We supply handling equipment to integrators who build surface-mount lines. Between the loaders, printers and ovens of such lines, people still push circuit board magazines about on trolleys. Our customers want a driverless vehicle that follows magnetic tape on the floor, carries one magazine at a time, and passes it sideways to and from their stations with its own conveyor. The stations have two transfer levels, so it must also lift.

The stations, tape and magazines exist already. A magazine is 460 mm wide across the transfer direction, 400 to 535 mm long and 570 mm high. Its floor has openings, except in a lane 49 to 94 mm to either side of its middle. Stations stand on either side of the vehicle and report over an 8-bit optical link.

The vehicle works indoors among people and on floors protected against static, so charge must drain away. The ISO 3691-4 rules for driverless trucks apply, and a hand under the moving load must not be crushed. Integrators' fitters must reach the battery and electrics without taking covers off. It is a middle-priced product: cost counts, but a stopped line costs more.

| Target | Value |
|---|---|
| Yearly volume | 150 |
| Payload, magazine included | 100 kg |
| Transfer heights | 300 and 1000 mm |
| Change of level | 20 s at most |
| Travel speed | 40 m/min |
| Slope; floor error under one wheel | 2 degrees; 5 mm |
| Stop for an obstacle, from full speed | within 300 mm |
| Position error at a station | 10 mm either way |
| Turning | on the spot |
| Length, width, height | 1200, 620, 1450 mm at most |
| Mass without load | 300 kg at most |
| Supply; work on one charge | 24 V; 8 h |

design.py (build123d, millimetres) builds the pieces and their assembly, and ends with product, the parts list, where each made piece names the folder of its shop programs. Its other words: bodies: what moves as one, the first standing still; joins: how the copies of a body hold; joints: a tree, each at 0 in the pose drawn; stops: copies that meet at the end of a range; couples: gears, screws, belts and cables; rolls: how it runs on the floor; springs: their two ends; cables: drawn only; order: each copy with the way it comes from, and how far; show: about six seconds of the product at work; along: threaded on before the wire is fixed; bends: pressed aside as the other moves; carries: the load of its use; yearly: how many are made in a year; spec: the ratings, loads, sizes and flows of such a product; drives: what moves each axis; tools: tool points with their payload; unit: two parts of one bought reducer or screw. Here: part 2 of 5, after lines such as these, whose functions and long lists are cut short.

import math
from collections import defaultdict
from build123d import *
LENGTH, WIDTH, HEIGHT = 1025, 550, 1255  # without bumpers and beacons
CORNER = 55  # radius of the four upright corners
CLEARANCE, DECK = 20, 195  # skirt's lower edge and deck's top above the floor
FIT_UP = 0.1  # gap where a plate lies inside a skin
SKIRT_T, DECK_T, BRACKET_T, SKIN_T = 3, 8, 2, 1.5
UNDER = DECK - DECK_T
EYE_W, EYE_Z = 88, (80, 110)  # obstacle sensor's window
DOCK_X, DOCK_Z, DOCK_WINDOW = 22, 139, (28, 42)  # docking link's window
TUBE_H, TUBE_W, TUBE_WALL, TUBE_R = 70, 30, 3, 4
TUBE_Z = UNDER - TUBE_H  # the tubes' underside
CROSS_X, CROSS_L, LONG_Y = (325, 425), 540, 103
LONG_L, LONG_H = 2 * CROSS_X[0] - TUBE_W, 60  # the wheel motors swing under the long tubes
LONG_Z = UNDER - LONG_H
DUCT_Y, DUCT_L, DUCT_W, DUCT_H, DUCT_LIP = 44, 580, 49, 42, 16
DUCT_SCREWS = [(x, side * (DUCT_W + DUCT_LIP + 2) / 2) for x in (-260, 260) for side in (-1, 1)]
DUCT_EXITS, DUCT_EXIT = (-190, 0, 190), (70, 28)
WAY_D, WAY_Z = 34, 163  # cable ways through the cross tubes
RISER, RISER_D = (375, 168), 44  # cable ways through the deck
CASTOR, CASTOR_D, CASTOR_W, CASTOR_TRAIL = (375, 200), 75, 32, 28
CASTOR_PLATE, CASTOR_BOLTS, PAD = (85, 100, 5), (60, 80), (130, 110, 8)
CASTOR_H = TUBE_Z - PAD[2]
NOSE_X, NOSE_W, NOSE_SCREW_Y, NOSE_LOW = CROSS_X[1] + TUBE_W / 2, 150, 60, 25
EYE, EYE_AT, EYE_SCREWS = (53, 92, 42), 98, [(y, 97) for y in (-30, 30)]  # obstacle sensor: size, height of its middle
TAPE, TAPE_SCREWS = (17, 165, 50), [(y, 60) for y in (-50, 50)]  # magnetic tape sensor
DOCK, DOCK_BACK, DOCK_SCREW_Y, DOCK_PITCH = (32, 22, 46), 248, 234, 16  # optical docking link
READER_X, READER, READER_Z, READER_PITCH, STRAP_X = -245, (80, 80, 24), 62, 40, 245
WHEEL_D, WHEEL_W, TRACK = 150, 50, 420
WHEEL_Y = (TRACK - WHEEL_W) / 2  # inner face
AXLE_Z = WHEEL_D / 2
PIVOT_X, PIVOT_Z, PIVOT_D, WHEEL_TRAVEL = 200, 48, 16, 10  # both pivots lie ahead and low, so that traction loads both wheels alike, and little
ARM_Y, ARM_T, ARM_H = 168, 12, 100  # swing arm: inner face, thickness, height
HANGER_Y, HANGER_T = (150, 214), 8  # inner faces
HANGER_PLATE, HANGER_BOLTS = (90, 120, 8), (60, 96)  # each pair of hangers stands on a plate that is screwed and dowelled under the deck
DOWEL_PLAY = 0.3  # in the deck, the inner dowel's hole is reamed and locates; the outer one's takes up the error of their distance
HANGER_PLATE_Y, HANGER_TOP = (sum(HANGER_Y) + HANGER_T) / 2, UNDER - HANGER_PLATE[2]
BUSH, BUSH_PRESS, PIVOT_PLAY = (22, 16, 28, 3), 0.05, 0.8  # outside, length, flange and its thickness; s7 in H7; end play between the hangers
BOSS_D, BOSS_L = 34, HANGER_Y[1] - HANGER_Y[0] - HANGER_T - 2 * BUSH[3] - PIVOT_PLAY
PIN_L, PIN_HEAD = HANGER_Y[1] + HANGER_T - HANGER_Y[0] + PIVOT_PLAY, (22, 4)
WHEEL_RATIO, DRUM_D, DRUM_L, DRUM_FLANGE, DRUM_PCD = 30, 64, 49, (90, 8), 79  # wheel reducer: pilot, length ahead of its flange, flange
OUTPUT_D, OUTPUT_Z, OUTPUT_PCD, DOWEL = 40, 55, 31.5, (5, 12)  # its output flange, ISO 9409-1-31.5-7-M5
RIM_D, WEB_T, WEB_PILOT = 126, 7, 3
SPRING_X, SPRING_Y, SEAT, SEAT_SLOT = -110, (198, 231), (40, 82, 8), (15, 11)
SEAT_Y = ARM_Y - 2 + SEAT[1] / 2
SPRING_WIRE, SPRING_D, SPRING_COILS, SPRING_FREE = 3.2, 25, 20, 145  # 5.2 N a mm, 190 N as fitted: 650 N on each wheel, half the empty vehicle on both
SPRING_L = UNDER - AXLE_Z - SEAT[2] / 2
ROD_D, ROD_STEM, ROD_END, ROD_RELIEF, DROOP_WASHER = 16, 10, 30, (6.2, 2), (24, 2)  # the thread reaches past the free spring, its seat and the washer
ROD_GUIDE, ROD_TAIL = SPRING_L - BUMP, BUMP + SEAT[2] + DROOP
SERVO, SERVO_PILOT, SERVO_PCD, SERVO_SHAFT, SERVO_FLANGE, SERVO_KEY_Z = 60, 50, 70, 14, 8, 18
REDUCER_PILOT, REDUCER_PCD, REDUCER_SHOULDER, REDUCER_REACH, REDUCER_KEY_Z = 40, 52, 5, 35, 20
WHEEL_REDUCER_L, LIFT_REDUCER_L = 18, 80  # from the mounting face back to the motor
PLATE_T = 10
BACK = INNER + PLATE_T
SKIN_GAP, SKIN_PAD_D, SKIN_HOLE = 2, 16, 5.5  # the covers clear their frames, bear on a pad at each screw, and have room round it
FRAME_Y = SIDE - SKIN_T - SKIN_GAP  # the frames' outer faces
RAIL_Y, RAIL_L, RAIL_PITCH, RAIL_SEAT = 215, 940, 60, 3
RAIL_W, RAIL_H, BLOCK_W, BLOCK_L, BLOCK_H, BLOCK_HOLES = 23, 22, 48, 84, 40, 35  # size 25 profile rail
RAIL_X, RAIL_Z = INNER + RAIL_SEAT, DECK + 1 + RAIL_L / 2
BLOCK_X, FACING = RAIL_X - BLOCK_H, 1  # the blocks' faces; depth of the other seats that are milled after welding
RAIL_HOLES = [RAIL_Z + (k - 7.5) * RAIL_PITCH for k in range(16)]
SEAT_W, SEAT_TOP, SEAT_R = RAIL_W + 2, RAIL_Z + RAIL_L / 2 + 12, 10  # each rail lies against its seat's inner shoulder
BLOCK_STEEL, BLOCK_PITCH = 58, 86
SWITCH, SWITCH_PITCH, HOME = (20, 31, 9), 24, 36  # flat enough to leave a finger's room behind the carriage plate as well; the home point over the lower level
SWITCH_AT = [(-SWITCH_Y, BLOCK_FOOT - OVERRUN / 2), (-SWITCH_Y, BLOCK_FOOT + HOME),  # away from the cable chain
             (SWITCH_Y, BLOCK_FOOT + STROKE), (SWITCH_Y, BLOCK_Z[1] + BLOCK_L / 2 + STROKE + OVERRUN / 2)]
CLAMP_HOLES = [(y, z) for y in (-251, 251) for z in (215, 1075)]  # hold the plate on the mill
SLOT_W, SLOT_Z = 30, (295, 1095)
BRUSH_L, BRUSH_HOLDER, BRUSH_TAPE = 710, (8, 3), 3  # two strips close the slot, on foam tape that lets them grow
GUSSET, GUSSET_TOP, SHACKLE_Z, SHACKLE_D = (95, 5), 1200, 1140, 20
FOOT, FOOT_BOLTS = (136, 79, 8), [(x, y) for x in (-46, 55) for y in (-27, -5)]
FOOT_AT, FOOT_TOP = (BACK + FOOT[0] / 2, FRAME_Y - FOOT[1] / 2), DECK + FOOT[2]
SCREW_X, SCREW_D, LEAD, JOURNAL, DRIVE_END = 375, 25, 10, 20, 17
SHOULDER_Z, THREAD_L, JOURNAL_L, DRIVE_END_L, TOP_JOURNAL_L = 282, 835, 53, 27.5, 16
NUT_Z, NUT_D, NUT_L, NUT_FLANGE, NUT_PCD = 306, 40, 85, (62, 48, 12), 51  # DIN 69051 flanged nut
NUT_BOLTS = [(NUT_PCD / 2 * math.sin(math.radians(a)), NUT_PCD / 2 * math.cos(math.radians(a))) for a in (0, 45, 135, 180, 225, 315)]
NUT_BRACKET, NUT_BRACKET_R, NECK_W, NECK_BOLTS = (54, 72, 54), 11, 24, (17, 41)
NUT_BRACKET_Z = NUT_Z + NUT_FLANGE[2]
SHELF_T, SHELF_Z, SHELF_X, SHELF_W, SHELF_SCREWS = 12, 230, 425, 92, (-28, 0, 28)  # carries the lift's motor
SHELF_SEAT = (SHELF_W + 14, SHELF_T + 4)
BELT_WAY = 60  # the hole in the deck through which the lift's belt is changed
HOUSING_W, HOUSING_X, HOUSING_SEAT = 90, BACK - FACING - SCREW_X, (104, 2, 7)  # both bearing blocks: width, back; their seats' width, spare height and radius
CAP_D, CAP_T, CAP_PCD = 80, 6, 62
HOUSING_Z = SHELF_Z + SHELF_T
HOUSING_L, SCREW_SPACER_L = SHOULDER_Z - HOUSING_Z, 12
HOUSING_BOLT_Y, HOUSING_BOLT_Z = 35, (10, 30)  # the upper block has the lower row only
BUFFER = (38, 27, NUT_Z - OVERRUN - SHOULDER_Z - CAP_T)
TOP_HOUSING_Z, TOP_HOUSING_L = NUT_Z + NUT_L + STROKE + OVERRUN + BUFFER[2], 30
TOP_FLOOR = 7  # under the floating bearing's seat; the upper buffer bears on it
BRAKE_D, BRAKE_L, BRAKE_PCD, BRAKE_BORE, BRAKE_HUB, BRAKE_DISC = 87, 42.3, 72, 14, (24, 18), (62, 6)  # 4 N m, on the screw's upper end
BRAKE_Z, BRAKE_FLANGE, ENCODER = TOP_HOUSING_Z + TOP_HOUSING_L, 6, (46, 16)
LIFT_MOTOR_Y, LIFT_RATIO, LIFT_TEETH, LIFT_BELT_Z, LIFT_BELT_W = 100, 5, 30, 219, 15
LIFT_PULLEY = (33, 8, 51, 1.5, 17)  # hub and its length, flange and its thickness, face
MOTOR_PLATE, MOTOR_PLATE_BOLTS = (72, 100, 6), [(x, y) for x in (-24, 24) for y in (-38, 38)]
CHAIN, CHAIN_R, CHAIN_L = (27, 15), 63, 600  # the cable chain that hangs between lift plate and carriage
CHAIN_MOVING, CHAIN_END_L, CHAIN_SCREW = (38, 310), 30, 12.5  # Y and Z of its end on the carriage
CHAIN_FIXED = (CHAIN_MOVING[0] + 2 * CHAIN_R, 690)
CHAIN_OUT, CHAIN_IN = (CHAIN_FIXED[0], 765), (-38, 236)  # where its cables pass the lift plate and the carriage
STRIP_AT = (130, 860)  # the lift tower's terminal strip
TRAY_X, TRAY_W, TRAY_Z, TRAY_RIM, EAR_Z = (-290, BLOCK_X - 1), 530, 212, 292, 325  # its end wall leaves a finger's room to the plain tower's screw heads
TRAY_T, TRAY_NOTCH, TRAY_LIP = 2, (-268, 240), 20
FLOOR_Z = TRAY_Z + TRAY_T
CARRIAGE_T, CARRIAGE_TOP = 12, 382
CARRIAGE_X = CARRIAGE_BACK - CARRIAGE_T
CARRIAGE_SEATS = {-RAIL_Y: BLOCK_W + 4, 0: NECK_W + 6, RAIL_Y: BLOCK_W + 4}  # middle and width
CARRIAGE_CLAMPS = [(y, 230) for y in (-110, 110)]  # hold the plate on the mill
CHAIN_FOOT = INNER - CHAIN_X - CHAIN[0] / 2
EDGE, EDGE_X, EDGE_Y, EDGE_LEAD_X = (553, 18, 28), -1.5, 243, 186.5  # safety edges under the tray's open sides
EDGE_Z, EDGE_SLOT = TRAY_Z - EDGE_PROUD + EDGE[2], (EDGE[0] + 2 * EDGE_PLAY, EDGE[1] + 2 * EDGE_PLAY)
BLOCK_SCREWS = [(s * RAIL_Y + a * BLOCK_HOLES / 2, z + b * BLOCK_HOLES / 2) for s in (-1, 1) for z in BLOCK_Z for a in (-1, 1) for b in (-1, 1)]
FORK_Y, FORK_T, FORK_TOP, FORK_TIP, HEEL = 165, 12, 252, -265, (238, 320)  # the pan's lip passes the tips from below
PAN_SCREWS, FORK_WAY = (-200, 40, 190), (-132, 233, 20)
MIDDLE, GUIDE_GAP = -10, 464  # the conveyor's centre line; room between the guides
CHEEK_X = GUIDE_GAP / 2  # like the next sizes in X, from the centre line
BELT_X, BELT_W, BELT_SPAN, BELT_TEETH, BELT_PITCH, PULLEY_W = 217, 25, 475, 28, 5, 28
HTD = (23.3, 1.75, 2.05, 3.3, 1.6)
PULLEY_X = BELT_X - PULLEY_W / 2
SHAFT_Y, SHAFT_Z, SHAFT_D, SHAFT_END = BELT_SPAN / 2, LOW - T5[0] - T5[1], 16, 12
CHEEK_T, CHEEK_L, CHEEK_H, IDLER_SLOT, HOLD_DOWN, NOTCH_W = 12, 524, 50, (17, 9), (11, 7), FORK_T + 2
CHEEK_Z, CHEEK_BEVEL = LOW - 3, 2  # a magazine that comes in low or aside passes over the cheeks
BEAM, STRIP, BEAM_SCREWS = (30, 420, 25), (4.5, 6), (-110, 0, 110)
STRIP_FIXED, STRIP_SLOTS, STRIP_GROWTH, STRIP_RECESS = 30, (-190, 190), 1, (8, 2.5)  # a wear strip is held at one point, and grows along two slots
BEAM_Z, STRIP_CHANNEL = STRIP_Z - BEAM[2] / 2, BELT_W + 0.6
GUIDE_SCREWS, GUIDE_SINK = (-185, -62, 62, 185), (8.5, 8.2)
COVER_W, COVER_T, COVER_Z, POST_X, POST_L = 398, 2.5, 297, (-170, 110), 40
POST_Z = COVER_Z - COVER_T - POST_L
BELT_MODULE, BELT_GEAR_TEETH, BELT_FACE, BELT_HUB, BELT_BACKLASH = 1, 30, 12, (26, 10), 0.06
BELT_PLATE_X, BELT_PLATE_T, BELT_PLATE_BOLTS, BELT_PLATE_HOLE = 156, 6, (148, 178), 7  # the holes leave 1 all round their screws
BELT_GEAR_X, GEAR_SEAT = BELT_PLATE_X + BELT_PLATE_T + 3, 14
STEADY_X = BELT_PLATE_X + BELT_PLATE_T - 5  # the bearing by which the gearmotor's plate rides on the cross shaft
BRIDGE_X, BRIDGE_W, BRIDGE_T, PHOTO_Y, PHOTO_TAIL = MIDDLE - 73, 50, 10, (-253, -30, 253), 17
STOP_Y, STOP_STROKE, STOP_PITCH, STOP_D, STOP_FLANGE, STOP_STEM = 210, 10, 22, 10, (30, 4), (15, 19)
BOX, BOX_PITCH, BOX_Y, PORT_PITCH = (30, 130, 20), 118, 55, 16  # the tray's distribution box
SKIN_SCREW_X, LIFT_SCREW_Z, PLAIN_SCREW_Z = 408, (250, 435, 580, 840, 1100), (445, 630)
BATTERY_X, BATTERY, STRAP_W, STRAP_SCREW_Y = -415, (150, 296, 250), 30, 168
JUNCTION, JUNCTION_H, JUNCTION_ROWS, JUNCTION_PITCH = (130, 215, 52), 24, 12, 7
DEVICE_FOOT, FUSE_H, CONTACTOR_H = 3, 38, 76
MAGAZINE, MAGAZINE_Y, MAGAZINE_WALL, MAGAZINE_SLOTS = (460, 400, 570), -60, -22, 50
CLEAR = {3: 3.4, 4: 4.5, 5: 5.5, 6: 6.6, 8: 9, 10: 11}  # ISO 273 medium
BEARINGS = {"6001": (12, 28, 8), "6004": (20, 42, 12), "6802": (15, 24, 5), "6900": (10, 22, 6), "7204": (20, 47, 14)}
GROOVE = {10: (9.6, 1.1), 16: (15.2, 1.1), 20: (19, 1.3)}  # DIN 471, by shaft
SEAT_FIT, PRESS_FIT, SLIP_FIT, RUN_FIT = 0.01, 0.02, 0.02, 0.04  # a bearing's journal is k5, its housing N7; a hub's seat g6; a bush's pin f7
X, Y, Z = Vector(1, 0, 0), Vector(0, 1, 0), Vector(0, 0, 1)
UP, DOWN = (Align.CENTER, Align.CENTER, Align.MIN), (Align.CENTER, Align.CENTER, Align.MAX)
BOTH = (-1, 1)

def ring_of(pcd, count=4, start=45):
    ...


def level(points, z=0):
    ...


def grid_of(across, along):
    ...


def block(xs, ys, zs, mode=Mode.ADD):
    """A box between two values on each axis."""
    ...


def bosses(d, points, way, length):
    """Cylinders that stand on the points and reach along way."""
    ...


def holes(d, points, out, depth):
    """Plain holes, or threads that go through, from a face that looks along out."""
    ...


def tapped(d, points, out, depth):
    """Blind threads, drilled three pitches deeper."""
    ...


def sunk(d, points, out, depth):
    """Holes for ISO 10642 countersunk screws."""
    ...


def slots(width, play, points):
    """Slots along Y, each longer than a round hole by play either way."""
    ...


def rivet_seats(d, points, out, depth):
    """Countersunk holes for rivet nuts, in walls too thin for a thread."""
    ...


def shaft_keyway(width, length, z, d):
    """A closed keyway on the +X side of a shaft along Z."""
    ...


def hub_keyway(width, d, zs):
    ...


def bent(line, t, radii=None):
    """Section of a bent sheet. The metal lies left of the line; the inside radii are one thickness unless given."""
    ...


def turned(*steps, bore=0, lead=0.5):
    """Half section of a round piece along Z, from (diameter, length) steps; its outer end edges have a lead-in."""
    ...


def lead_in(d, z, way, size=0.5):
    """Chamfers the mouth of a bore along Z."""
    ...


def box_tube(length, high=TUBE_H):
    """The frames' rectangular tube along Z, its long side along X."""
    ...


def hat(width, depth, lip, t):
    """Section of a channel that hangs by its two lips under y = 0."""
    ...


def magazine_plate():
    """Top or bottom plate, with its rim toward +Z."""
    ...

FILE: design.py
def make_magazine_frame():
    width, length, height = MAGAZINE
    with BuildPart() as frame:
        add(magazine_plate())
        mirror(about=Plane.XY.offset(height / 2))
        holes(22, [(-160 + 89 * k, s * 167, height) for k in range(5) for s in BOTH], Z, 4)
        with GridLocations(width - 18, length - 18, 2, 2):
            Box(18, 18, height, align=UP)
        with Locations(*level(grid_of(width, length - 18) + grid_of(width - 18, length), height / 2)):
            Box(4, 4, height - 24, mode=Mode.SUBTRACT)  # the grooves in the posts' outer faces
        for s in BOTH:  # rods on which the loose wall slides
            for z, way in ((4, 1), (height - 4, -1)):
                bosses(10, [(-110, s * 117, z + way * 14)], X, 240)
                for x in (-116, 130):
                    block((x, x + 6), (s * 110, s * 124), (z - way, z + way * 22))
        x = MAGAZINE_WALL + 5
        block((x, x + 2), (-110, 120), (20, height - 20))  # the loose wall's back and its frame
        for y in (-170, -120, 120, 170):
            block((x, x + 14), (y - 10, y + 10), (20, height - 20))
        for z in (20, height - 40):
            block((x, x + 18), (-180, 180), (z, z + 20))
        block((x + 2, x + 3), (-110, 120), (height - 170, height - 167))  # the seam of its back
        holes(6, [(x + 2, -98, z) for z in range(60, height - 170, 45)], X, 2)
        bosses(16, [(x + 14, -170, height - 50)], X, 10)  # the lever that clamps it
        block((x + 19, x + 24), (-175, -165), (height - 105, height - 50))
        for s in BOTH:  # edge rails and corner screws on the top plate
            block((s * (width / 2 - 14), s * (width / 2 - 2)), (20 - length / 2, length / 2 - 20), (height, height + 2))
        bosses(9, level(grid_of(width - 18, length - 18), height), Z, 2)
        bosses(7, [(-170, s * 117, height) for s in BOTH] + [(22 - width / 2, s * 174, height) for s in BOTH], Z, 1)  # the fixed wall's screws
    return frame.part


def make_magazine_walls():
    """Two walls with 50 slots at 10 mm pitch, and the toothed tracks that hold them."""
    width, length, height = MAGAZINE
    with BuildPart() as walls:
        for x, way in ((18 - width / 2, 1), (MAGAZINE_WALL + 5, -1)):
            block((x, x + way * 14), (12 - length / 2, length / 2 - 12), (24, height - 24))
            with Locations((x + way * 14, 0, height / 2)):
                with Locations(*[(0, 0, (k - (MAGAZINE_SLOTS - 1) / 2) * 10) for k in range(MAGAZINE_SLOTS)]):
                    Box(6, length, 5, mode=Mode.SUBTRACT)
        for s in BOTH:
            for z, way in ((4, 1), (height - 4, -1)):
                block((18 - width / 2, width / 2 - 18), (s * 126, s * 152), (z, z + way * 10))
                for x in (18 - width / 2, MAGAZINE_WALL - 9):
                    block((x, x + 14), (s * 126, s * 176), (z, z + way * 21))
    return walls.part


# ================================================================ base frame
FOOT_HOLES = [(FOOT_AT[0] + x, s * (FOOT_AT[1] + y)) for x, y in FOOT_BOLTS for s in BOTH]
DOCK_HOLES = [(DOCK_X + s * DOCK_PITCH / 2, DOCK_SCREW_Y) for s in BOTH]
DUCT_HOLES = [(x, s * DUCT_Y + y) for x, y in DUCT_SCREWS for s in BOTH]
STRAP_HOLES = [(BATTERY_X, s * STRAP_SCREW_Y) for s in BOTH]
READER_HOLES = [(READER_X + x, y) for x, y in grid_of(READER_PITCH, 2 * LONG_Y)]
TUBE_SCREWS = READER_HOLES + [(STRAP_X, LONG_Y)]
HANGER_SCREWS, HANGER_DOWELS = grid_of(*HANGER_BOLTS), [(0, s * HANGER_BOLTS[1] / 2) for s in BOTH]


def over_pivot(points, s, z):
    """Points of a hanger plate, on one side of the vehicle."""
    return [(PIVOT_X + x, s * HANGER_PLATE_Y + y, z) for x, y in points]


def make_deck():
    inset = SKIRT_T + FIT_UP
    twice = lambda points: [(s * x, s * y, 0) for x, y in points for s in BOTH]
    with BuildPart() as deck:
        with BuildSketch():
            RectangleRounded(LENGTH - 2 * inset, WIDTH - 2 * inset, CORNER - inset)
        extrude(amount=-DECK_T)
        holes(RISER_D, level(grid_of(2 * RISER[0], 2 * RISER[1])), Z, DECK_T)
        holes(BELT_WAY, [(SCREW_X, 0, 0)], Z, DECK_T)
        holes(8, twice(FOOT_HOLES), Z, DECK_T)
        sunk(8, [(SPRING_X, s * y, 0) for y in SPRING_Y for s in BOTH], Z, DECK_T)
        for s in BOTH:
            holes(8, over_pivot(HANGER_SCREWS, s, 0), Z, DECK_T)
            inner, outer = over_pivot(HANGER_DOWELS[::s], s, 0)
            holes(DOWEL[0] + SLIP_FIT, [inner], Z, DECK_T)
            holes(DOWEL[0] + DOWEL_PLAY, [outer], Z, DECK_T)
        holes(6, level(STRAP_HOLES), Z, DECK_T)
        holes(4, level(DUCT_HOLES) + twice(DOCK_HOLES), Z, DECK_T)
    return deck.part


def make_cross_tube():
    """Its +X side is up."""
    with BuildPart() as tube:
        add(box_tube(CROSS_L))
        holes(WAY_D, [(WAY_Z - TUBE_Z - TUBE_H / 2, TUBE_W / 2, s * DUCT_Y) for s in BOTH], Y, TUBE_W)
        rivet_seats(5, [(-TUBE_H / 2, 0, s * NOSE_SCREW_Y) for s in BOTH], -X, TUBE_WALL)
    return tube.part


def make_long_tube():
    with BuildPart() as tube:
        add(box_tube(LONG_L, LONG_H))
        rivet_seats(5, [(-LONG_H / 2, 0, z) for z in (READER_X - READER_PITCH / 2, READER_X + READER_PITCH / 2, STRAP_X)], -X, TUBE_WALL)
    return tube.part


def make_castor_pad():
    with BuildPart() as pad:
        with BuildSketch():
            RectangleRounded(*PAD[:2], 6)
        extrude(amount=PAD[2])
        holes(8, level(grid_of(*CASTOR_BOLTS), PAD[2]), Z, PAD[2])
    return pad.part


def make_hanger_plate():
    """Its two dowels set the wheel's toe."""
    t = HANGER_PLATE[2]
    with BuildPart() as plate:
        with BuildSketch():
            RectangleRounded(*HANGER_PLATE[:2], 6)
        extrude(amount=t)
        holes(CLEAR[8], level(HANGER_SCREWS, t), Z, t)
        holes(DOWEL[0] - PRESS_FIT, level(HANGER_DOWELS, t), Z, t)
    return plate.part


def make_hanger():
    eye, top, reach = 20, 38, HANGER_TOP - PIVOT_Z
    with BuildPart() as hanger:
        with BuildSketch():
            Polygon((-eye, 0), (eye, 0), (top, reach), (-top, reach), align=None)
            Circle(eye)
            Circle(PIVOT_D / 2, mode=Mode.SUBTRACT)
        extrude(amount=HANGER_T / 2, both=True)
    return hanger.part


def make_duct():
    with BuildPart() as duct:
        with BuildSketch(Plane.YZ):
            add(hat(DUCT_W, DUCT_H, DUCT_LIP, SKIN_T))
        extrude(amount=DUCT_L / 2, both=True)
        with BuildSketch(Plane.XY.offset(-DUCT_H)):
            with Locations(*[(x, 0) for x in DUCT_EXITS]):
                SlotOverall(*DUCT_EXIT)
        extrude(amount=SKIN_T, mode=Mode.SUBTRACT)
        holes(CLEAR[4], level(DUCT_SCREWS), Z, SKIN_T)
    return duct.part


def make_cable_bush(hole, wall, grip):
    """Lines a cable way; its flange stands on z = 0, and its lip catches behind."""
    with BuildPart() as bush:
        Cylinder(hole / 2 + 2, 1.2, align=UP)
        Cylinder(hole / 2, grip, align=DOWN)
        with Locations((0, 0, -grip)):
            Cone(hole / 2 - 0.3, hole / 2 + 0.5, 2, align=DOWN)
        Cylinder(hole / 2 - wall, 3 * grip, mode=Mode.SUBTRACT)
    return bush.part


def make_nose_bracket():
    """Stainless, to leave the tape's field alone. Hangs under the outer cross tube, whose face is x = 0."""
    with BuildPart() as bracket:
        with BuildSketch(Plane.XZ):
            add(bent([(BRACKET_T, NOSE_LOW), (BRACKET_T, TUBE_Z), (-TUBE_W, TUBE_Z)], BRACKET_T))
        extrude(amount=NOSE_W / 2, both=True)
        holes(CLEAR[5], [(-TUBE_W / 2, s * NOSE_SCREW_Y, TUBE_Z) for s in BOTH], Z, BRACKET_T)
        holes(CLEAR[4], [(0, y, z) for y, z in EYE_SCREWS + TAPE_SCREWS], -X, BRACKET_T)
    return bracket.part


def make_dock_bracket():
    """Its top is z = 0, and the link stands on y = 0."""
    drop, foot = UNDER - DOCK_Z, DOCK_BACK - DOCK_SCREW_Y
    with BuildPart() as bracket:
        with BuildSketch(Plane.YZ):
            add(bent([(0, -drop - DOCK[2] / 2), (0, 0), (-foot - 8, 0)], BRACKET_T))
        extrude(amount=DOCK[0] / 2, both=True)
        holes(CLEAR[4], [(s * DOCK_PITCH / 2, -foot, 0) for s in BOTH], Z, BRACKET_T)
        holes(CLEAR[4], [(0, 0, s * DOCK_PITCH - drop) for s in BOTH], Y, BRACKET_T)
    return bracket.part


def make_reader_bracket():
    depth, lip = LONG_Z - READER_Z, TUBE_W + 3
    with BuildPart() as bracket:
        with BuildSketch(Plane.YZ):
            add(hat(2 * LONG_Y + TUBE_W - 2 * lip, depth, lip, BRACKET_T))
        extrude(amount=READER[0] / 2, both=True)
        holes(CLEAR[5], level(grid_of(READER_PITCH, 2 * LONG_Y)), Z, BRACKET_T)
        holes(CLEAR[4], [(0, s * READER_PITCH / 2, -depth) for s in BOTH], -Z, BRACKET_T)
    return bracket.part


def make_obstacle_sensor():
    """Its back is x = 0."""
    deep, wide, high = EYE
    with BuildPart() as sensor:
        block((0, deep), (-wide / 2, wide / 2), (-high / 2, high / 2))
        fillet(sensor.edges().filter_by(Axis.X), 4)
        block((deep - 1, deep), (4 - EYE_W / 2, EYE_W / 2 - 4), (EYE_Z[0] + 4 - EYE_AT, EYE_Z[1] - 4 - EYE_AT), Mode.SUBTRACT)  # its window
        bosses(12, [(25, wide / 2, -8)], Y, 10)  # M12 socket
        holes(4, [(0, y, z - EYE_AT) for y, z in EYE_SCREWS], -X, 8)
    return sensor.part


def make_tape_sensor():
    deep, wide, high = TAPE
    with BuildPart() as sensor:
        block((0, deep), (-wide / 2, wide / 2), (0, high))
        chamfer(sensor.edges().filter_by(Axis.Y), 1.5)
        bosses(12, [(deep / 2, wide / 2, high - 12)], Y, 10)  # M12 socket
        holes(4, [(0, y, z - NOSE_LOW) for y, z in TAPE_SCREWS], -X, 8)
    return sensor.part


def make_docking_link():
    wide, deep, high = DOCK
    with BuildPart() as link:
        block((-wide / 2, wide / 2), (0, deep), (-high / 2, high / 2))
        fillet(link.edges().filter_by(Axis.Y), 3)
        holes(7, [(0, deep, s * 10) for s in BOTH], Y, 1)  # the lenses of sender and receiver
        bosses(10, [(wide / 2, deep / 2, 14)], X, 8)  # M8 socket
        holes(4, [(0, 0, s * DOCK_PITCH) for s in BOTH], -Y, 8)
    return link.part


def make_card_reader():
    with BuildPart() as reader:
        Box(*READER, align=DOWN)
        fillet(reader.edges().filter_by(Axis.Z), 8)
        bosses(12, [(READER[0] / 2, 0, -READER[2] / 2)], X, 10)  # M12 socket
        holes(4, [(0, s * READER_PITCH / 2, 0) for s in BOTH], Z, 8)
    return reader.part


def make_earth_strap():
    """Conductive rubber; its tail drags on the floor."""
    with BuildPart() as strap:
        with BuildSketch(Plane.XZ):
            add(bent([(10, 0), (-14, 0), (-14, BRACKET_T - LONG_Z), (-60, BRACKET_T - LONG_Z)], BRACKET_T, [BRACKET_T, 30]))
        extrude(amount=10, both=True)
        holes(CLEAR[5], [(0, 0, 0)], Z, BRACKET_T)
    return strap.part


# ---------------------------------------------------------------- castor: the top of its plate is z = 0
CASTOR_AXLE, RACE_D, RACE_Z = Vector(-CASTOR_TRAIL, 0, CASTOR_D / 2 - CASTOR_H), 58, -11


def make_castor_plate():
    with BuildPart() as plate:
        with BuildSketch():
            RectangleRounded(*CASTOR_PLATE[:2], 8)
        extrude(amount=-CASTOR_PLATE[2])
        Cylinder(RACE_D / 2, -RACE_Z, align=DOWN)
        bosses(14, [(0, 0, RACE_Z)], -Z, 8.1)  # king pin and its head
        bosses(26, [(0, 0, RACE_Z - 8.1)], -Z, 4)
        holes(CLEAR[8], level(grid_of(*CASTOR_BOLTS)), Z, CASTOR_PLATE[2])
    return plate.part


def make_castor_fork():
    inside, crown = CASTOR_W / 2 + 2, RACE_Z - 8
    with BuildPart() as fork:
        bosses(RACE_D, [(0, 0, RACE_Z)], -Z, 8)
        for y in (inside + 3, -inside):
            with BuildSketch(Plane.XZ.offset(-y)):
                Polygon((-19, crown), (CASTOR_AXLE.X - 12, CASTOR_AXLE.Z), (CASTOR_AXLE.X + 12, CASTOR_AXLE.Z), (19, crown), align=None)
                with Locations((CASTOR_AXLE.X, CASTOR_AXLE.Z)):
                    Circle(12)
            extrude(amount=3)
        bosses(10, [CASTOR_AXLE - Y * inside], Y, 2 * inside)
        for s in BOTH:
            bosses(16, [CASTOR_AXLE + s * Y * (inside + 3)], s * Y, 5)
        holes(14.1, [(0, 0, RACE_Z)], Z, 8)
    return fork.part


def make_castor_wheel():
    with BuildPart() as wheel:
        Cylinder(CASTOR_D / 2, CASTOR_W)
        fillet(wheel.edges().filter_by(GeomType.CIRCLE), 4)
        Cylinder(12, CASTOR_W + 3.8)
        Cylinder(5.05, 2 * CASTOR_W, mode=Mode.SUBTRACT)
    return wheel.part


# ================================================================ drive units; Z runs outward along the axle
DRUM_SCREWS, (DOWEL_AT, *WHEEL_SCREWS) = ring_of(DRUM_PCD, 8, 22.5), ring_of(OUTPUT_PCD, 8, 0)
WEB_Z = ARM_Y + OUTPUT_Z - WHEEL_Y  # where the wheel's web meets the output flange


def make_swing_arm():
    """The axle is the origin, and Y points up; one plate serves either side."""
    half, tail, fork, eye, pivot, face = ARM_H / 2, SPRING_X - SEAT[0] / 2, 16, 27, PIVOT_Z - AXLE_Z, ARM_T / 2
    with BuildPart() as arm:
        with BuildSketch() as outline:
            Polygon((tail, -fork), (SPRING_X + 35, -fork), (-30, -half), (PIVOT_X + eye, pivot - eye), (PIVOT_X + eye, pivot + eye), (30, half), (-30, half),
                    (SPRING_X + 35, fork), (tail, fork), align=None)
            fillet(outline.vertices().filter_by_position(Axis.X, tail + 1, PIVOT_X + 30), 16)
        extrude(amount=face, both=True)
        block((tail, tail + SEAT[0]), (-SEAT[2] / 2 - FIT_UP, SEAT[2] / 2 + FIT_UP), (-face, face), Mode.SUBTRACT)
        holes(DRUM_D, [(0, 0, face)], Z, ARM_T)
        holes(BOSS_D + 2 * FIT_UP, [(PIVOT_X, pivot, face)], Z, ARM_T)
        holes(CLEAR[5], level(DRUM_SCREWS, face), Z, ARM_T)
    return arm.part


def make_pivot_boss():
    with BuildPart() as boss:
        revolve(turned((BOSS_D, BOSS_L), bore=BUSH[0]), Axis.Z)
        lead_in(BUSH[0], 0, -Z)
        lead_in(BUSH[0], BOSS_L, Z)
    return boss.part


def make_spring_seat():
    with BuildPart() as seat:
        with BuildSketch() as outline:
            Rectangle(*SEAT[:2])
            fillet(outline.vertices().group_by(Axis.Y)[-1], 10)
            with Locations(*[(0, y - SEAT_Y) for y in SPRING_Y]):
                SlotOverall(*SEAT_SLOT, mode=Mode.SUBTRACT)
        extrude(amount=SEAT[2])
    return seat.part


def make_pivot_pin():
    d = PIVOT_D - RUN_FIT
    with BuildPart() as pin:
        revolve(turned(PIN_HEAD, (d - 0.6, 2), (d, PIN_L - 2), GROOVE[PIVOT_D], (d, 3), lead=1), Axis.Z)
    return pin.part


def make_guide_rod():
    """Hangs on a screw through the deck, held by a tommy bar while that is tightened. Its shoulder is the bump stop; on its M8 end a nut draws up the spring, and stays as the droop stop."""
    with BuildPart() as rod:
        revolve(turned((ROD_D, ROD_GUIDE), (ROD_STEM, ROD_TAIL), ROD_RELIEF, (8, ROD_END - ROD_RELIEF[1]), lead=0.8), Axis.Z)
        tapped(8, [(0, 0, 0)], -Z, 16)
        holes(5.5, [(ROD_D / 2, 0, 35)], X, ROD_D)
    return rod.part


def make_spring():
    with BuildPart() as spring:
        revolve(turned((SPRING_D, SPRING_L), bore=SPRING_D - 2 * SPRING_WIRE, lead=0), Axis.Z)
    return spring.part


def make_wheel_centre():
    """Dished, so that the reducer's bearings stand inside the tread."""
    with BuildPart() as centre:
        revolve(turned((RIM_D, WHEEL_W), bore=RIM_D - 14, lead=0), Axis.Z)
        bosses(RIM_D, [(0, 0, WEB_Z - WEB_PILOT)], Z, WEB_PILOT + WEB_T)
        holes(OUTPUT_D, [(0, 0, WEB_Z)], Z, WEB_PILOT)
        lead_in(OUTPUT_D, WEB_Z - WEB_PILOT, -Z)
        holes(CLEAR[5], level(WHEEL_SCREWS, WHEEL_W), Z, WHEEL_W)
        holes(DOWEL[0] + RUN_FIT, [(*DOWEL_AT, WHEEL_W)], Z, WHEEL_W)
        holes(18, level([(0, 0), *ring_of(82, 6, 0)], WHEEL_W), Z, WHEEL_W)
    return centre.part


def make_wheel_tread():
    with BuildPart() as tread:
        revolve(turned((WHEEL_D, WHEEL_W), bore=RIM_D, lead=3), Axis.Z)
    return tread.part


# ---------------------------------------------------------------- servos and reducers: the front face is z = 0, the shaft points to +Z
def servo_sockets(length):
    """Power with brake, and encoder."""
    return [Vector(SERVO / 2, 0, 62 - length), Vector(SERVO / 2, 0, 18 - length)]


def make_servo(length):
    """Stator, spring brake and encoder in one case."""
    with BuildPart() as case:
        with BuildSketch():
            RectangleRounded(SERVO, SERVO, 4)
        extrude(amount=-length)
        with Locations(*level(grid_of(SERVO, SERVO), -SERVO_FLANGE)):
            Box(21, 21, length, align=DOWN, mode=Mode.SUBTRACT)  # room for its screws
        with BuildSketch(Plane.XY.offset(-length + 32), Plane.XY.offset(-length + 74)):  # seams of encoder and brake
            Rectangle(SERVO + 2, SERVO + 2)
            Rectangle(SERVO - 2, SERVO - 2, mode=Mode.SUBTRACT)
        extrude(amount=1, mode=Mode.SUBTRACT)
        bosses(SERVO_PILOT, [(0, 0, 0)], Z, 3)
        bosses(16, servo_sockets(length), X, 10)
        holes(CLEAR[5], level(ring_of(SERVO_PCD)), Z, SERVO_FLANGE)
        holes(SERVO_SHAFT + 0.1, [(0, 0, 3)], Z, length - 10)
    return case.part


def make_servo_shaft(length):
    with BuildPart() as shaft:
        bosses(SERVO_SHAFT - SLIP_FIT, [(0, 0, 30)], -Z, length + 16.9)
        shaft_keyway(5, 16, SERVO_KEY_Z, SERVO_SHAFT)
    return shaft.part


def motor_seat(length):
    """What a reducer's case has at its rear: the servo's pilot and threads, and room for the input hub."""
    holes(24.1, [(0, 0, 8 - length)], -Z, 37.1)
    holes(22.1, [(0, 0, -length)], -Z, 8)
    holes(SERVO_PILOT + SLIP_FIT, [(0, 0, -length)], -Z, 4)
    holes(5, level(ring_of(SERVO_PCD), -length), -Z, 10)


def make_reducer_input(length):
    """The keyed hub with the sun wheel."""
    with BuildPart() as hub:
        bosses(22, [(0, 0, 5 - length)], Z, 4)
        bosses(24, [(0, 0, 8.1 - length)], Z, 36.9)
        holes(SERVO_SHAFT, [(0, 0, 5 - length)], -Z, 27)
        hub_keyway(5, SERVO_SHAFT, (5 - length, 32 - length))
    return hub.part


OUTPUT_L = 14


def make_wheel_reducer():
    """Sealed and greased for life; it passes through the arm, and the wheel is screwed to its output."""
    with BuildPart() as case:
        with BuildSketch():
            RectangleRounded(SERVO, SERVO, 4)
        extrude(amount=-WHEEL_REDUCER_L)
        bosses(DRUM_FLANGE[0], [(0, 0, 0)], -Z, DRUM_FLANGE[1])
        revolve(turned((DRUM_D - SLIP_FIT, ARM_T), (DRUM_D - 2, DRUM_L - ARM_T), lead=0), Axis.Z)
        holes(OUTPUT_D + 0.1, [(0, 0, DRUM_L)], Z, DRUM_L - OUTPUT_Z + OUTPUT_L + 0.1)
        holes(17.1, [(0, 0, DRUM_L)], Z, DRUM_L)
        holes(5, level(DRUM_SCREWS), Z, DRUM_FLANGE[1])
        motor_seat(WHEEL_REDUCER_L)
    return case.part


def make_wheel_reducer_output():
    with BuildPart() as flange:
        bosses(OUTPUT_D - SLIP_FIT, [(0, 0, OUTPUT_Z)], -Z, OUTPUT_L)
        bosses(17, [(0, 0, OUTPUT_Z)], -Z, OUTPUT_Z + WHEEL_REDUCER_L - 45.5)
        holes(5, level(WHEEL_SCREWS, OUTPUT_Z), Z, 11)
        holes(DOWEL[0] - PRESS_FIT, [(*DOWEL_AT, OUTPUT_Z)], Z, DOWEL[1] / 2)
    return flange.part


def make_lift_reducer():
    with BuildPart() as case:
        Cylinder(SERVO / 2, LIFT_REDUCER_L, align=DOWN)
        with BuildSketch(Plane.XY.offset(-LIFT_REDUCER_L)):
            RectangleRounded(SERVO, SERVO, 4)
        extrude(amount=28)
        bosses(REDUCER_PILOT - SLIP_FIT, [(0, 0, 0)], Z, 3)
        holes(17.1, [(0, 0, 3)], Z, LIFT_REDUCER_L)
        holes(5, level(ring_of(REDUCER_PCD)), Z, 10)
        motor_seat(LIFT_REDUCER_L)
    return case.part


def make_lift_reducer_output():
    with BuildPart() as shaft:
        bosses(17, [(0, 0, REDUCER_SHOULDER)], -Z, REDUCER_SHOULDER + LIFT_REDUCER_L - 45.5)
        bosses(SERVO_SHAFT - SLIP_FIT, [(0, 0, 0)], Z, REDUCER_REACH)
        shaft_keyway(5, 25, REDUCER_KEY_Z, SERVO_SHAFT)
        holes(5, [(0, 0, REDUCER_REACH)], Z, 13)
    return shaft.part


# ================================================================ lift column
SWITCH_HOLES = [(y, z + s * SWITCH_PITCH / 2) for y, z in SWITCH_AT for s in BOTH]
SHELF_HOLES = [(LIFT_MOTOR_Y + y, SHELF_Z + SHELF_T / 2) for y in SHELF_SCREWS]
STRIP_HOLES = [(STRIP_AT[0], STRIP_AT[1] + s * JUNCTION[2]) for s in BOTH]
HOUSINGS = {HOUSING_Z: HOUSING_L, TOP_HOUSING_Z: TOP_HOUSING_L}
HOUSING_HOLES = [(s * HOUSING_BOLT_Y, low + z) for low, high in HOUSINGS.items() for z in HOUSING_BOLT_Z if z < high for s in BOTH]
BRAKE_SCREWS = ring_of(BRAKE_PCD, 3, 90)
SEATS = [s * (RAIL_Y + (SEAT_W - RAIL_W) / 2) for s in BOTH]


def chain_screws(end):
    return [(end[0] + s * CHAIN_SCREW, end[1] + CHAIN_END_L / 2) for s in BOTH]

def lift_plate_blank():
    """X runs across the vehicle, Y is the height above the floor, and the face on the rails' side is z = 0."""
    with BuildPart() as plate:
        block((-FRAME_Y, FRAME_Y), (DECK, HEIGHT - SKIN_T - SKIN_GAP), (0, PLATE_T))
        with BuildSketch():
            with Locations((0, sum(SLOT_Z) / 2)):
                RectangleRounded(SLOT_W, SLOT_Z[1] - SLOT_Z[0], 6)
            with Locations(CHAIN_OUT):
                Circle(WAY_D / 2)
        extrude(amount=PLATE_T, mode=Mode.SUBTRACT)
    return plate.part


def make_lift_plate():
    """The lift tower's inner wall, with seats for the rails in front, and for the screw's two bearing blocks and the motor's shelf behind."""
    wide, spare, r = HOUSING_SEAT
    with BuildPart() as plate:
        add(lift_plate_blank())
        with BuildSketch():
            with Locations(*[(y, SEAT_TOP / 2) for y in SEATS]):
                RectangleRounded(SEAT_W, SEAT_TOP, SEAT_R)
        extrude(amount=RAIL_SEAT, mode=Mode.SUBTRACT)
        with BuildSketch(Plane.XY.offset(PLATE_T)):  # each stands on its seat's lower shoulder
            for low, high in HOUSINGS.items():
                with Locations((0, low)):
                    RectangleRounded(wide, high + spare, r, align=(Align.CENTER, Align.MIN))
            with Locations((LIFT_MOTOR_Y, SHELF_Z)):
                RectangleRounded(*SHELF_SEAT, r, align=(Align.CENTER, Align.MIN))
        extrude(amount=-FACING, mode=Mode.SUBTRACT)
        holes(6, [(s * RAIL_Y, z, 0) for s in BOTH for z in RAIL_HOLES], -Z, PLATE_T)
        holes(8, level(HOUSING_HOLES), -Z, PLATE_T)
        holes(CLEAR[6], level(CLAMP_HOLES + SWITCH_AT), -Z, PLATE_T)  # each sensor's lead goes in under it
        sunk(6, level(SHELF_HOLES), -Z, PLATE_T)
        holes(3, level(SWITCH_HOLES), -Z, PLATE_T)
        holes(4, level(STRIP_HOLES + chain_screws(CHAIN_FIXED)), -Z, PLATE_T)
    return plate.part


def make_brush_tape():
    with BuildPart() as tape:
        block((0, BRUSH_TAPE), (SLOT_W / 2, SLOT_W / 2 + BRUSH_HOLDER[0]), (-BRUSH_L / 2, BRUSH_L / 2))
    return tape.part


def make_brush_strip():
    """Its holder sticks on beside the slot, whose middle is y = 0; the nut's bracket parts the bristles."""
    wide, thick = BRUSH_HOLDER
    with BuildPart() as strip:
        block((0, thick), (SLOT_W / 2, SLOT_W / 2 + wide), (-BRUSH_L / 2, BRUSH_L / 2))
        block((0.75, thick - 0.75), (0.3, SLOT_W / 2), (-BRUSH_L / 2, BRUSH_L / 2))
    return strip.part


def make_gusset():
    with BuildPart() as gusset:
        with BuildSketch() as outline:
            Polygon((0, FOOT_TOP), (GUSSET[0], FOOT_TOP), (GUSSET[0], GUSSET_TOP), (0, GUSSET_TOP), align=None)
            chamfer(outline.vertices().sort_by_distance((GUSSET[0], GUSSET_TOP))[0], 70)
        extrude(amount=GUSSET[1])
        holes(4, [(SKIN_SCREW_X - BACK, z, 0) for z in LIFT_SCREW_Z], -Z, GUSSET[1])
        holes(SHACKLE_D, [(GUSSET[0] / 2 - 10, SHACKLE_Z, 0)], -Z, GUSSET[1])  # the vehicle is hoisted by these and by the upper crossbar
    return gusset.part


def make_foot():
    with BuildPart() as foot:
        with BuildSketch() as outline:
            Rectangle(*FOOT[:2])
            fillet(outline.vertices().group_by(Axis.Y)[-1], 14)
        extrude(amount=FOOT[2] / 2, both=True)
        holes(CLEAR[8], level(FOOT_BOLTS, FOOT[2] / 2), Z, FOOT[2])
    return foot.part


SHELF_BACK = BACK - FACING - SCREW_X


def drive_shelf_blank(stock=0):
    """The motor's axis is the origin. stock: what its back edge has for milling."""
    with BuildPart() as shelf:
        with BuildSketch() as outline:
            with Locations((SHELF_BACK - stock, 0)):
                Rectangle(SHELF_X - SCREW_X - SHELF_BACK + stock, SHELF_W, align=(Align.MIN, Align.CENTER))
            fillet(outline.vertices().group_by(Axis.X)[-1], 10)
            RectangleRounded(54, 58, 12, mode=Mode.SUBTRACT)
        extrude(amount=SHELF_T)
    return shelf.part


def make_drive_shelf():
    """Screwed by its back edge into a seat of the lift plate."""
    with BuildPart() as shelf:
        add(drive_shelf_blank())
        holes(6, level(MOTOR_PLATE_BOLTS), -Z, SHELF_T)
        tapped(6, [(SHELF_BACK, y, SHELF_T / 2) for y in SHELF_SCREWS], -X, 13)
    return shelf.part


def housing_outline():
    """The screw's axis is the origin."""
    with BuildSketch() as outline:
        with Locations((HOUSING_X, 0)):
            Rectangle(HOUSING_W, HOUSING_W, align=(Align.MIN, Align.CENTER))
        chamfer(outline.vertices(), 1)
    return outline.sketch


def housing_bolts(rows):
    """Their clearance lets a block be lined up with the rails."""
    holes(CLEAR[8], [(HOUSING_X + HOUSING_W, s * HOUSING_BOLT_Y, z) for z in rows for s in BOTH], X, HOUSING_W)


def make_bearing_housing():
    """Takes the pair of angular contact bearings."""
    _, seat, width = BEARINGS["7204"]
    with BuildPart() as housing:
        extrude(housing_outline(), amount=HOUSING_L)
        holes(seat - 7, [(0, 0, 0)], -Z, HOUSING_L)
        holes(seat, [(0, 0, HOUSING_L)], Z, 2 * width)
        lead_in(seat, HOUSING_L, Z, 1)
        tapped(5, level(ring_of(CAP_PCD), HOUSING_L), Z, 12)
        housing_bolts(HOUSING_BOLT_Z)
    return housing.part


def make_bearing_cap():
    with BuildPart() as cap:
        revolve(turned((CAP_D, CAP_T), bore=SCREW_D + 2), Axis.Z)
        holes(40, [(0, 0, 0)], -Z, 1)  # it presses the outer ring only
        sunk(5, level(ring_of(CAP_PCD), CAP_T), Z, CAP_T)
    return cap.part


def spacer(d, bore, length):
    with BuildPart() as ring:
        revolve(turned((d, length), bore=bore), Axis.Z)
    return ring.part


def make_screw_spacer():
    return spacer(28, JOURNAL + 0.5, SCREW_SPACER_L)


def make_top_housing():
    """The bearing floats in it, and the brake stands on it."""
    seat = BEARINGS["6004"][1]
    with BuildPart() as housing:
        extrude(housing_outline(), amount=TOP_HOUSING_L)
        holes(SCREW_D + 2, [(0, 0, 0)], -Z, TOP_HOUSING_L)
        holes(seat, [(0, 0, TOP_HOUSING_L)], Z, TOP_HOUSING_L - TOP_FLOOR)
        lead_in(seat, TOP_HOUSING_L, Z, 1)
        tapped(4, level(BRAKE_SCREWS, TOP_HOUSING_L), Z, 10)
        housing_bolts(HOUSING_BOLT_Z[:1])
    return housing.part


BRAKE_LEADS = [Vector(BRAKE_D / 2 - 1, 0, BRAKE_L - 14), Vector(ENCODER[0] / 2 - 1, 0, BRAKE_L + ENCODER[1] / 2)]


def make_screw_brake():
    """Flange, armature, coil and the encoder's cover."""
    with BuildPart() as case:
        revolve(turned((BRAKE_D, BRAKE_FLANGE), (BRAKE_D - 2, BRAKE_DISC[1]), (BRAKE_D, BRAKE_L - BRAKE_FLANGE - BRAKE_DISC[1]), ENCODER), Axis.Z)
        bosses(8, BRAKE_LEADS, X, 6)
        holes(BRAKE_HUB[0] + 1, [(0, 0, 0)], -Z, BRAKE_L - 2)
        holes(BRAKE_DISC[0] + 1, [(0, 0, BRAKE_FLANGE)], -Z, BRAKE_DISC[1])
        holes(4.3, level(BRAKE_SCREWS), -Z, BRAKE_L)
    return case.part


def make_screw_brake_rotor():
    with BuildPart() as rotor:
        bosses(BRAKE_DISC[0], [(0, 0, BRAKE_FLANGE)], Z, BRAKE_DISC[1])
        bosses(BRAKE_HUB[0], [(0, 0, BRAKE_FLANGE)], Z, BRAKE_HUB[1])
        holes(BRAKE_BORE, [(0, 0, 0)], -Z, BRAKE_L)
        hub_keyway(5, BRAKE_BORE, (0, BRAKE_L))
    return rotor.part


def make_buffer():
    with BuildPart() as ring:
        revolve(turned((BUFFER[0], BUFFER[2]), bore=BUFFER[1], lead=0), Axis.Z)
    return ring.part


def nut_bracket_outline():
    neck, (long, wide, _) = BLOCK_X - SCREW_X, NUT_BRACKET
    with BuildSketch() as outline:
        Rectangle(long, wide)
        with Locations((neck / 2, 0)):
            Rectangle(-neck, NECK_W)
        fillet(outline.vertices().filter_by_position(Axis.X, neck + 1, long), NUT_BRACKET_R)
    return outline.sketch


def make_nut_bracket():
    """Rests on the nut's flange; its neck reaches through the slot to the carriage."""
    high = NUT_BRACKET[2]
    with BuildPart() as bracket:
        extrude(nut_bracket_outline(), amount=high)
        holes(NUT_D + SLIP_FIT, [(0, 0, high)], Z, high)
        lead_in(NUT_D + SLIP_FIT, 0, -Z)
        tapped(6, level(NUT_BOLTS), -Z, 15)
        tapped(10, [(BLOCK_X - SCREW_X, 0, z) for z in NECK_BOLTS], -X, 26)
    return bracket.part


def make_motor_plate():
    """Its slots tighten the belt."""
    with BuildPart() as plate:
        with BuildSketch():
            RectangleRounded(*MOTOR_PLATE[:2], 6)
            with Locations(*MOTOR_PLATE_BOLTS):
                SlotCenterToCenter(6, CLEAR[6], rotation=90, mode=Mode.SUBTRACT)
        extrude(amount=MOTOR_PLATE[2])
        holes(REDUCER_PILOT + 2 * FIT_UP, [(0, 0, 0)], -Z, MOTOR_PLATE[2])
        holes(CLEAR[5], level(ring_of(REDUCER_PCD)), -Z, MOTOR_PLATE[2])
    return plate.part


def rail_section(play=0):
    half, waist = RAIL_W / 2 + play, 8.3 + play
    side = [(half, 0), (half, 8), (waist, 11), (waist, 14), (half, 17), (half, RAIL_H - 2), (half - 2, RAIL_H + play)]
    with BuildSketch(Plane.YZ) as section:
        Polygon(*side, *[(-y, z) for y, z in side[::-1]], align=None)
    return section.sketch


def make_rail():
    screws = [(z - RAIL_Z, 0, RAIL_H) for z in RAIL_HOLES]
    with BuildPart() as rail:
        extrude(rail_section(), amount=RAIL_L / 2, both=True)
        holes(7, screws, Z, RAIL_H)
        holes(11, screws, Z, 9)
    return rail.part


def make_rail_block():
    """The steel block between its end caps and wipers."""
    with BuildPart() as carriage:
        block((-BLOCK_STEEL / 2, BLOCK_STEEL / 2), (-BLOCK_W / 2, BLOCK_W / 2), (5.5, BLOCK_H))
        block((-BLOCK_L / 2, BLOCK_L / 2), (1 - BLOCK_W / 2, BLOCK_W / 2 - 1), (5.5, BLOCK_H - 1))
        extrude(rail_section(0.03), amount=BLOCK_L, both=True, mode=Mode.SUBTRACT)
        holes(6, level(grid_of(BLOCK_HOLES, BLOCK_HOLES), BLOCK_H), Z, 8)
    return carriage.part


LIFT_KEY_Z, BRAKE_KEY_Z = -JOURNAL_L - DRIVE_END_L / 2, BRAKE_Z + BRAKE_FLANGE + BRAKE_HUB[1] / 2 - SHOULDER_Z


def make_ball_screw():
    """The shoulder for the fixed bearings is z = 0."""
    width = BEARINGS["6004"][2]
    with BuildPart() as screw:
        Cylinder(SCREW_D / 2, THREAD_L, align=UP)
        bosses(JOURNAL, [(0, 0, 0)], -Z, JOURNAL_L)
        bosses(DRIVE_END, [(0, 0, -JOURNAL_L)], -Z, DRIVE_END_L)
        bosses(JOURNAL, [(0, 0, THREAD_L)], Z, width)
        bosses(GROOVE[JOURNAL][0], [(0, 0, THREAD_L + width)], Z, GROOVE[JOURNAL][1])
        bosses(JOURNAL, [(0, 0, THREAD_L + TOP_JOURNAL_L)], -Z, TOP_JOURNAL_L - width - GROOVE[JOURNAL][1])
        bosses(BRAKE_BORE - SLIP_FIT, [(0, 0, THREAD_L)], Z, BRAKE_KEY_Z + BRAKE_HUB[1] - THREAD_L)
        shaft_keyway(5, 25, LIFT_KEY_Z, DRIVE_END)
        shaft_keyway(5, 16, BRAKE_KEY_Z, BRAKE_BORE)
        holes(6, [(0, 0, -JOURNAL_L - DRIVE_END_L)], -Z, 16)
    return screw.part


def make_ball_nut():
    d, flats, t = NUT_FLANGE
    with BuildPart() as nut:
        with BuildSketch():
            Circle(d / 2)
            Rectangle(flats, 2 * d, mode=Mode.INTERSECT)
        extrude(amount=t)
        Cylinder(NUT_D / 2, NUT_L, align=UP)
        holes(SCREW_D, [(0, 0, NUT_L)], Z, NUT_L)
        holes(CLEAR[6], level(NUT_BOLTS, t), Z, t)
    return nut.part


def make_bearing_nut():  # DIN 981 KM4
    with BuildPart() as nut:
        with BuildSketch():
            Circle(16)
            Circle(JOURNAL / 2, mode=Mode.SUBTRACT)
            with PolarLocations(16, 4):
                Rectangle(4, 4, mode=Mode.SUBTRACT)
        extrude(amount=6)
    return nut.part


def pulley_outline(teeth, form):
    """A toothed pulley; a tooth's tip looks along +Y."""
    r, _, depth, root, tip = form
    with BuildSketch() as outline:
        Circle(r)
        with PolarLocations(r, teeth, 90 + 180 / teeth):
            Polygon((0.3, root / 2 + 0.3), (-depth - 0.2, tip / 2 + 0.1), (-depth - 0.2, -tip / 2 - 0.1), (0.3, -root / 2 - 0.3), align=None, mode=Mode.SUBTRACT)
    return outline.sketch


def toothed_belt(teeth, span, width, form):
    """A belt round two like pulleys that stand on the X axis."""
    r, back, depth, root, tip = form
    wrap = teeth * BELT_PITCH / 2

    def at(s, below):
        lower_run, s = divmod(s, span + wrap)
        turn = max(s - span, 0) / wrap * math.pi
        x, y = min(s, span) - span / 2 + (r - below) * math.sin(turn), (r - below) * math.cos(turn)
        return (-x, -y) if lower_run else (x, y)

    tooth = (-root / 2, 0), (-tip / 2, depth), (tip / 2, depth), (root / 2, 0)
    inside = [at((k + 0.5) * BELT_PITCH + u, h) for k in range(round(2 * (span + wrap) / BELT_PITCH)) for u, h in tooth]
    with BuildPart() as belt:
        with BuildSketch(Plane.XY.offset(-width / 2)):
            SlotCenterToCenter(span, 2 * (r + back))
            Polygon(*inside[::-1], align=None, mode=Mode.SUBTRACT)
        extrude(amount=width)
    return belt.part


PULLEY_HALF = LIFT_PULLEY[4] / 2 + LIFT_PULLEY[3]
MOTOR_HUB_L = HOUSING_Z + MOTOR_PLATE[2] - REDUCER_SHOULDER - LIFT_BELT_Z - PULLEY_HALF  # up to the shoulder of the reducer's shaft


def make_lift_pulley(bore, hub_l):
    """The middle of its teeth is z = 0, with the hub below. An end washer clamps it against its shaft's shoulder."""
    hub, _, flange, flange_t, face = LIFT_PULLEY
    with BuildPart() as pulley:
        extrude(pulley_outline(LIFT_TEETH, HTD), amount=face / 2, both=True)
        for s in BOTH:
            bosses(flange, [(0, 0, s * face / 2)], s * Z, flange_t)
        bosses(hub, [(0, 0, -PULLEY_HALF)], -Z, hub_l)
        Cylinder(bore / 2, 4 * face, mode=Mode.SUBTRACT)
        hub_keyway(5, bore, (-2 * face, 2 * face))
    return pulley.part


def make_lift_belt():
    return toothed_belt(LIFT_TEETH, LIFT_MOTOR_Y, LIFT_BELT_W, HTD)


def make_lift_switch():
    """Photoelectric; its lens looks along +X at the side of the rail's blocks, and not as far as the rail."""
    with BuildPart() as switch:
        Box(*SWITCH, align=UP)
        chamfer(switch.edges().group_by(Axis.Z)[-1], 1)
        holes(4, [(SWITCH[0] / 2, 0, SWITCH[2] - 3.5)], X, 0.5)
        holes(CLEAR[3], [(0, s * SWITCH_PITCH / 2, 0) for s in BOTH], -Z, SWITCH[2])
    return switch.part


def make_chain_end():
    """End link of the cable chain, on its foot; the cables run through it along Y."""
    wide, high = CHAIN
    with BuildPart() as link:
        Box(2 * CHAIN_SCREW + 9, CHAIN_END_L, CHAIN_FOOT, align=UP)
        Box(high, CHAIN_END_L, CHAIN_FOOT + wide, align=UP)
        block((2 - high / 2, high / 2 - 2), (-CHAIN_END_L, CHAIN_END_L), (CHAIN_FOOT + 2, CHAIN_FOOT + wide - 2), Mode.SUBTRACT)
        holes(CLEAR[4], [(s * CHAIN_SCREW, 0, 0) for s in BOTH], -Z, CHAIN_FOOT)
    return link.part


BOX_PORTS, BOX_GLAND = [Vector(-BOX[0] / 2, (k - 2.5) * PORT_PITCH, BOX[2] / 2) for k in range(6)], Vector(BOX[0] / 2, 40, BOX[2] / 2)


def make_distribution_box():
    """Six M8 sockets in a row on one side, the signal cable's gland on the other."""
    with BuildPart() as box:
        Box(*BOX, align=UP)
        fillet(box.edges().filter_by(Axis.Z), 4)
        for s in BOTH:
            block((-6, 6), (s * (BOX_PITCH / 2 - 5), s * BOX[1]), (DEVICE_FOOT, BOX[2]), Mode.SUBTRACT)
        bosses(8, BOX_PORTS, -X, 4)
        bosses(16, [BOX_GLAND], X, 8)
        holes(CLEAR[4], [(0, s * BOX_PITCH / 2, 0) for s in BOTH], -Z, DEVICE_FOOT)
    return box.part


# ================================================================ carriage and conveyor
def make_carriage_plate():
    """X runs across the vehicle and Y is the height above the floor; the blocks and the nut's bracket lie in seats in its back."""
    half, foot, step = TRAY_W / 2 - TRAY_T - 0.5, EDGE_Y - EDGE_SLOT[1] / 2 - TRAY_T - 5, EDGE_Z + TRAY_T + 1
    side = [(foot, FLOOR_Z), (foot, step), (half, step), (half, CARRIAGE_TOP)]  # its corners step over the safety edges' channels
    with BuildPart() as plate:
        with BuildSketch() as outline:
            Polygon(*side, *[(-y, z) for y, z in side[::-1]], align=None)
            fillet(outline.vertices(), 4)
            with Locations(CHAIN_IN):
                Circle(WAY_D / 2, mode=Mode.SUBTRACT)
        extrude(amount=CARRIAGE_T)
        for y, wide in CARRIAGE_SEATS.items():
            block((y - wide / 2, y + wide / 2), (FLOOR_Z, CARRIAGE_TOP), (CARRIAGE_T - FACING, CARRIAGE_T), Mode.SUBTRACT)
        holes(CLEAR[6], level(BLOCK_SCREWS + CARRIAGE_CLAMPS), -Z, CARRIAGE_T)
        holes(CLEAR[10], [(0, NUT_BRACKET_Z + z, 0) for z in NECK_BOLTS], -Z, CARRIAGE_T)
        holes(4, level(chain_screws(CHAIN_MOVING)), -Z, CARRIAGE_T)
    return plate.part


def make_fork_arm():
    """Y is the height above the floor. Two lands on its top edge carry the cover's posts."""
    top = [(CARRIAGE_X, HEEL[1]), (CARRIAGE_X - 8, HEEL[1]), (HEEL[0], FORK_TOP)]
    for x in POST_X[::-1]:
        top += [(x + 10, FORK_TOP), (x + 7, POST_Z), (x - 7, POST_Z), (x - 10, FORK_TOP)]
    with BuildPart() as arm:
        with BuildSketch():
            Polygon((FORK_TIP, FLOOR_Z), (CARRIAGE_X, FLOOR_Z), *top, (FORK_TIP, FORK_TOP), align=None)
        extrude(amount=FORK_T / 2, both=True)
        holes(FORK_WAY[2], [(*FORK_WAY[:2], FORK_T / 2)], Z, FORK_T)
        tapped(6, [(x, FLOOR_Z, 0) for x in PAN_SCREWS], -Y, 12)
        tapped(6, [(MIDDLE + s * (CHEEK_X + CHEEK_T / 2), FORK_TOP, 0) for s in BOTH], Y, 14)
        tapped(4, [(BRIDGE_X + s * STOP_PITCH / 2, FORK_TOP, 0) for s in BOTH], Y, 12)
        tapped(3, [(x, POST_Z, 0) for x in POST_X], Y, 8)
    return arm.part


def make_right_cheek():
    """Its inner face is x = 0 and its top z = 0; it is notched over the two arms."""
    _, seat, width = BEARINGS["6001"]
    axle, middle = SHAFT_Z - CHEEK_Z, CHEEK_T / 2
    with BuildPart() as cheek:
        block((0, CHEEK_T), (-CHEEK_L / 2, CHEEK_L / 2), (-CHEEK_H, 0))
        chamfer(cheek.edges().filter_by(Axis.X).group_by(Axis.Z)[-1], CHEEK_BEVEL)
        with Locations(*[(middle, s * FORK_Y, FORK_TOP - CHEEK_Z) for s in BOTH]):
            Box(CHEEK_T, NOTCH_W, CHEEK_H, align=DOWN, mode=Mode.SUBTRACT)
        holes(seat - PRESS_FIT, [(0, SHAFT_Y, axle)], -X, width)
        holes(seat - 6, [(0, SHAFT_Y, axle)], -X, CHEEK_T)
        with BuildSketch(Plane.YZ):
            with Locations((-SHAFT_Y, axle)):
                SlotOverall(*IDLER_SLOT)
        extrude(amount=CHEEK_T, mode=Mode.SUBTRACT)
        holes(CLEAR[5], [(0, y, BEAM_Z - CHEEK_Z) for y in BEAM_SCREWS], -X, CHEEK_T)
        holes(CLEAR[6], [(middle, s * FORK_Y, 0) for s in BOTH], Z, CHEEK_H)
        holes(HOLD_DOWN[0], [(middle, s * FORK_Y, 0) for s in BOTH], Z, HOLD_DOWN[1])
        tapped(4, [(middle, y, 0) for y in GUIDE_SCREWS], Z, 12)
    return cheek.part


def make_left_cheek():
    with BuildPart() as cheek:
        add(mirror(make_right_cheek(), about=Plane.YZ, mode=Mode.PRIVATE))
    return cheek.part


def make_beam():
    """The cheek lies on its +X side."""
    wide, _, high = BEAM
    with BuildPart() as beam:
        Box(*BEAM)
        tapped(5, [(wide / 2, y, 0) for y in BEAM_SCREWS], X, 15)
        tapped(5, [(-wide / 2, y, 0) for y in BELT_PLATE_BOLTS], -X, 12)
        tapped(3, [(0, y, high / 2) for y in (STRIP_FIXED, *STRIP_SLOTS)], Z, 10)
    return beam.part


def strip_slots(width):
    return slots(width, STRIP_GROWTH, [(0, y) for y in STRIP_SLOTS])


def make_wear_strip():
    """The belt slides on its floor, between two lips."""
    with BuildPart() as strip:
        Box(*BEAM[:2], STRIP[1], align=UP)
        with Locations((0, 0, STRIP[0])):
            Box(STRIP_CHANNEL, BEAM[1], STRIP[1], align=UP, mode=Mode.SUBTRACT)
        sunk(3, [(0, STRIP_FIXED, STRIP[0])], Z, STRIP[0])
        extrude(strip_slots(CLEAR[3]), amount=STRIP[0], mode=Mode.SUBTRACT)
        extrude(Pos(0, 0, STRIP[0]) * strip_slots(STRIP_RECESS[0]), amount=-STRIP_RECESS[1], mode=Mode.SUBTRACT)
    return strip.part


SHAFT_HALF = CHEEK_X + BEARINGS["6001"][2]
SHAFT_KEYS = [(4, 20, s * BELT_X, SHAFT_END) for s in BOTH] + [(5, 16, BELT_GEAR_X + (BELT_FACE + BELT_HUB[1]) / 2, GEAR_SEAT)]


def make_cross_shaft():
    """Bright bar; each end takes a pulley and a bearing, and the driven end the gear and the bearing beside it."""
    end, relief = (SHAFT_END + SEAT_FIT, SHAFT_HALF - PULLEY_X - 2), (SHAFT_END - 0.6, 2)
    journal, seat = (BEARINGS["6802"][0] + SEAT_FIT, BELT_GEAR_X - STEADY_X), (GEAR_SEAT - SLIP_FIT, PULLEY_X - BELT_GEAR_X)
    with BuildPart() as shaft:
        revolve(turned(end, relief, (SHAFT_D, PULLEY_X + STEADY_X), journal, seat, relief, end), Axis.Z)
        for width, length, x, d in SHAFT_KEYS:
            shaft_keyway(width, length, SHAFT_HALF + x, d)
    return shaft.part


IDLER_BEARINGS, STUB_TIP, STUB_FLANGE, STUB_SHANK, STUB_THREAD = (2, PULLEY_W - 8), 1.5, (18, 2), 23, 13
STUB_X = PULLEY_X + IDLER_BEARINGS[0] - GROOVE[10][1] - STUB_TIP
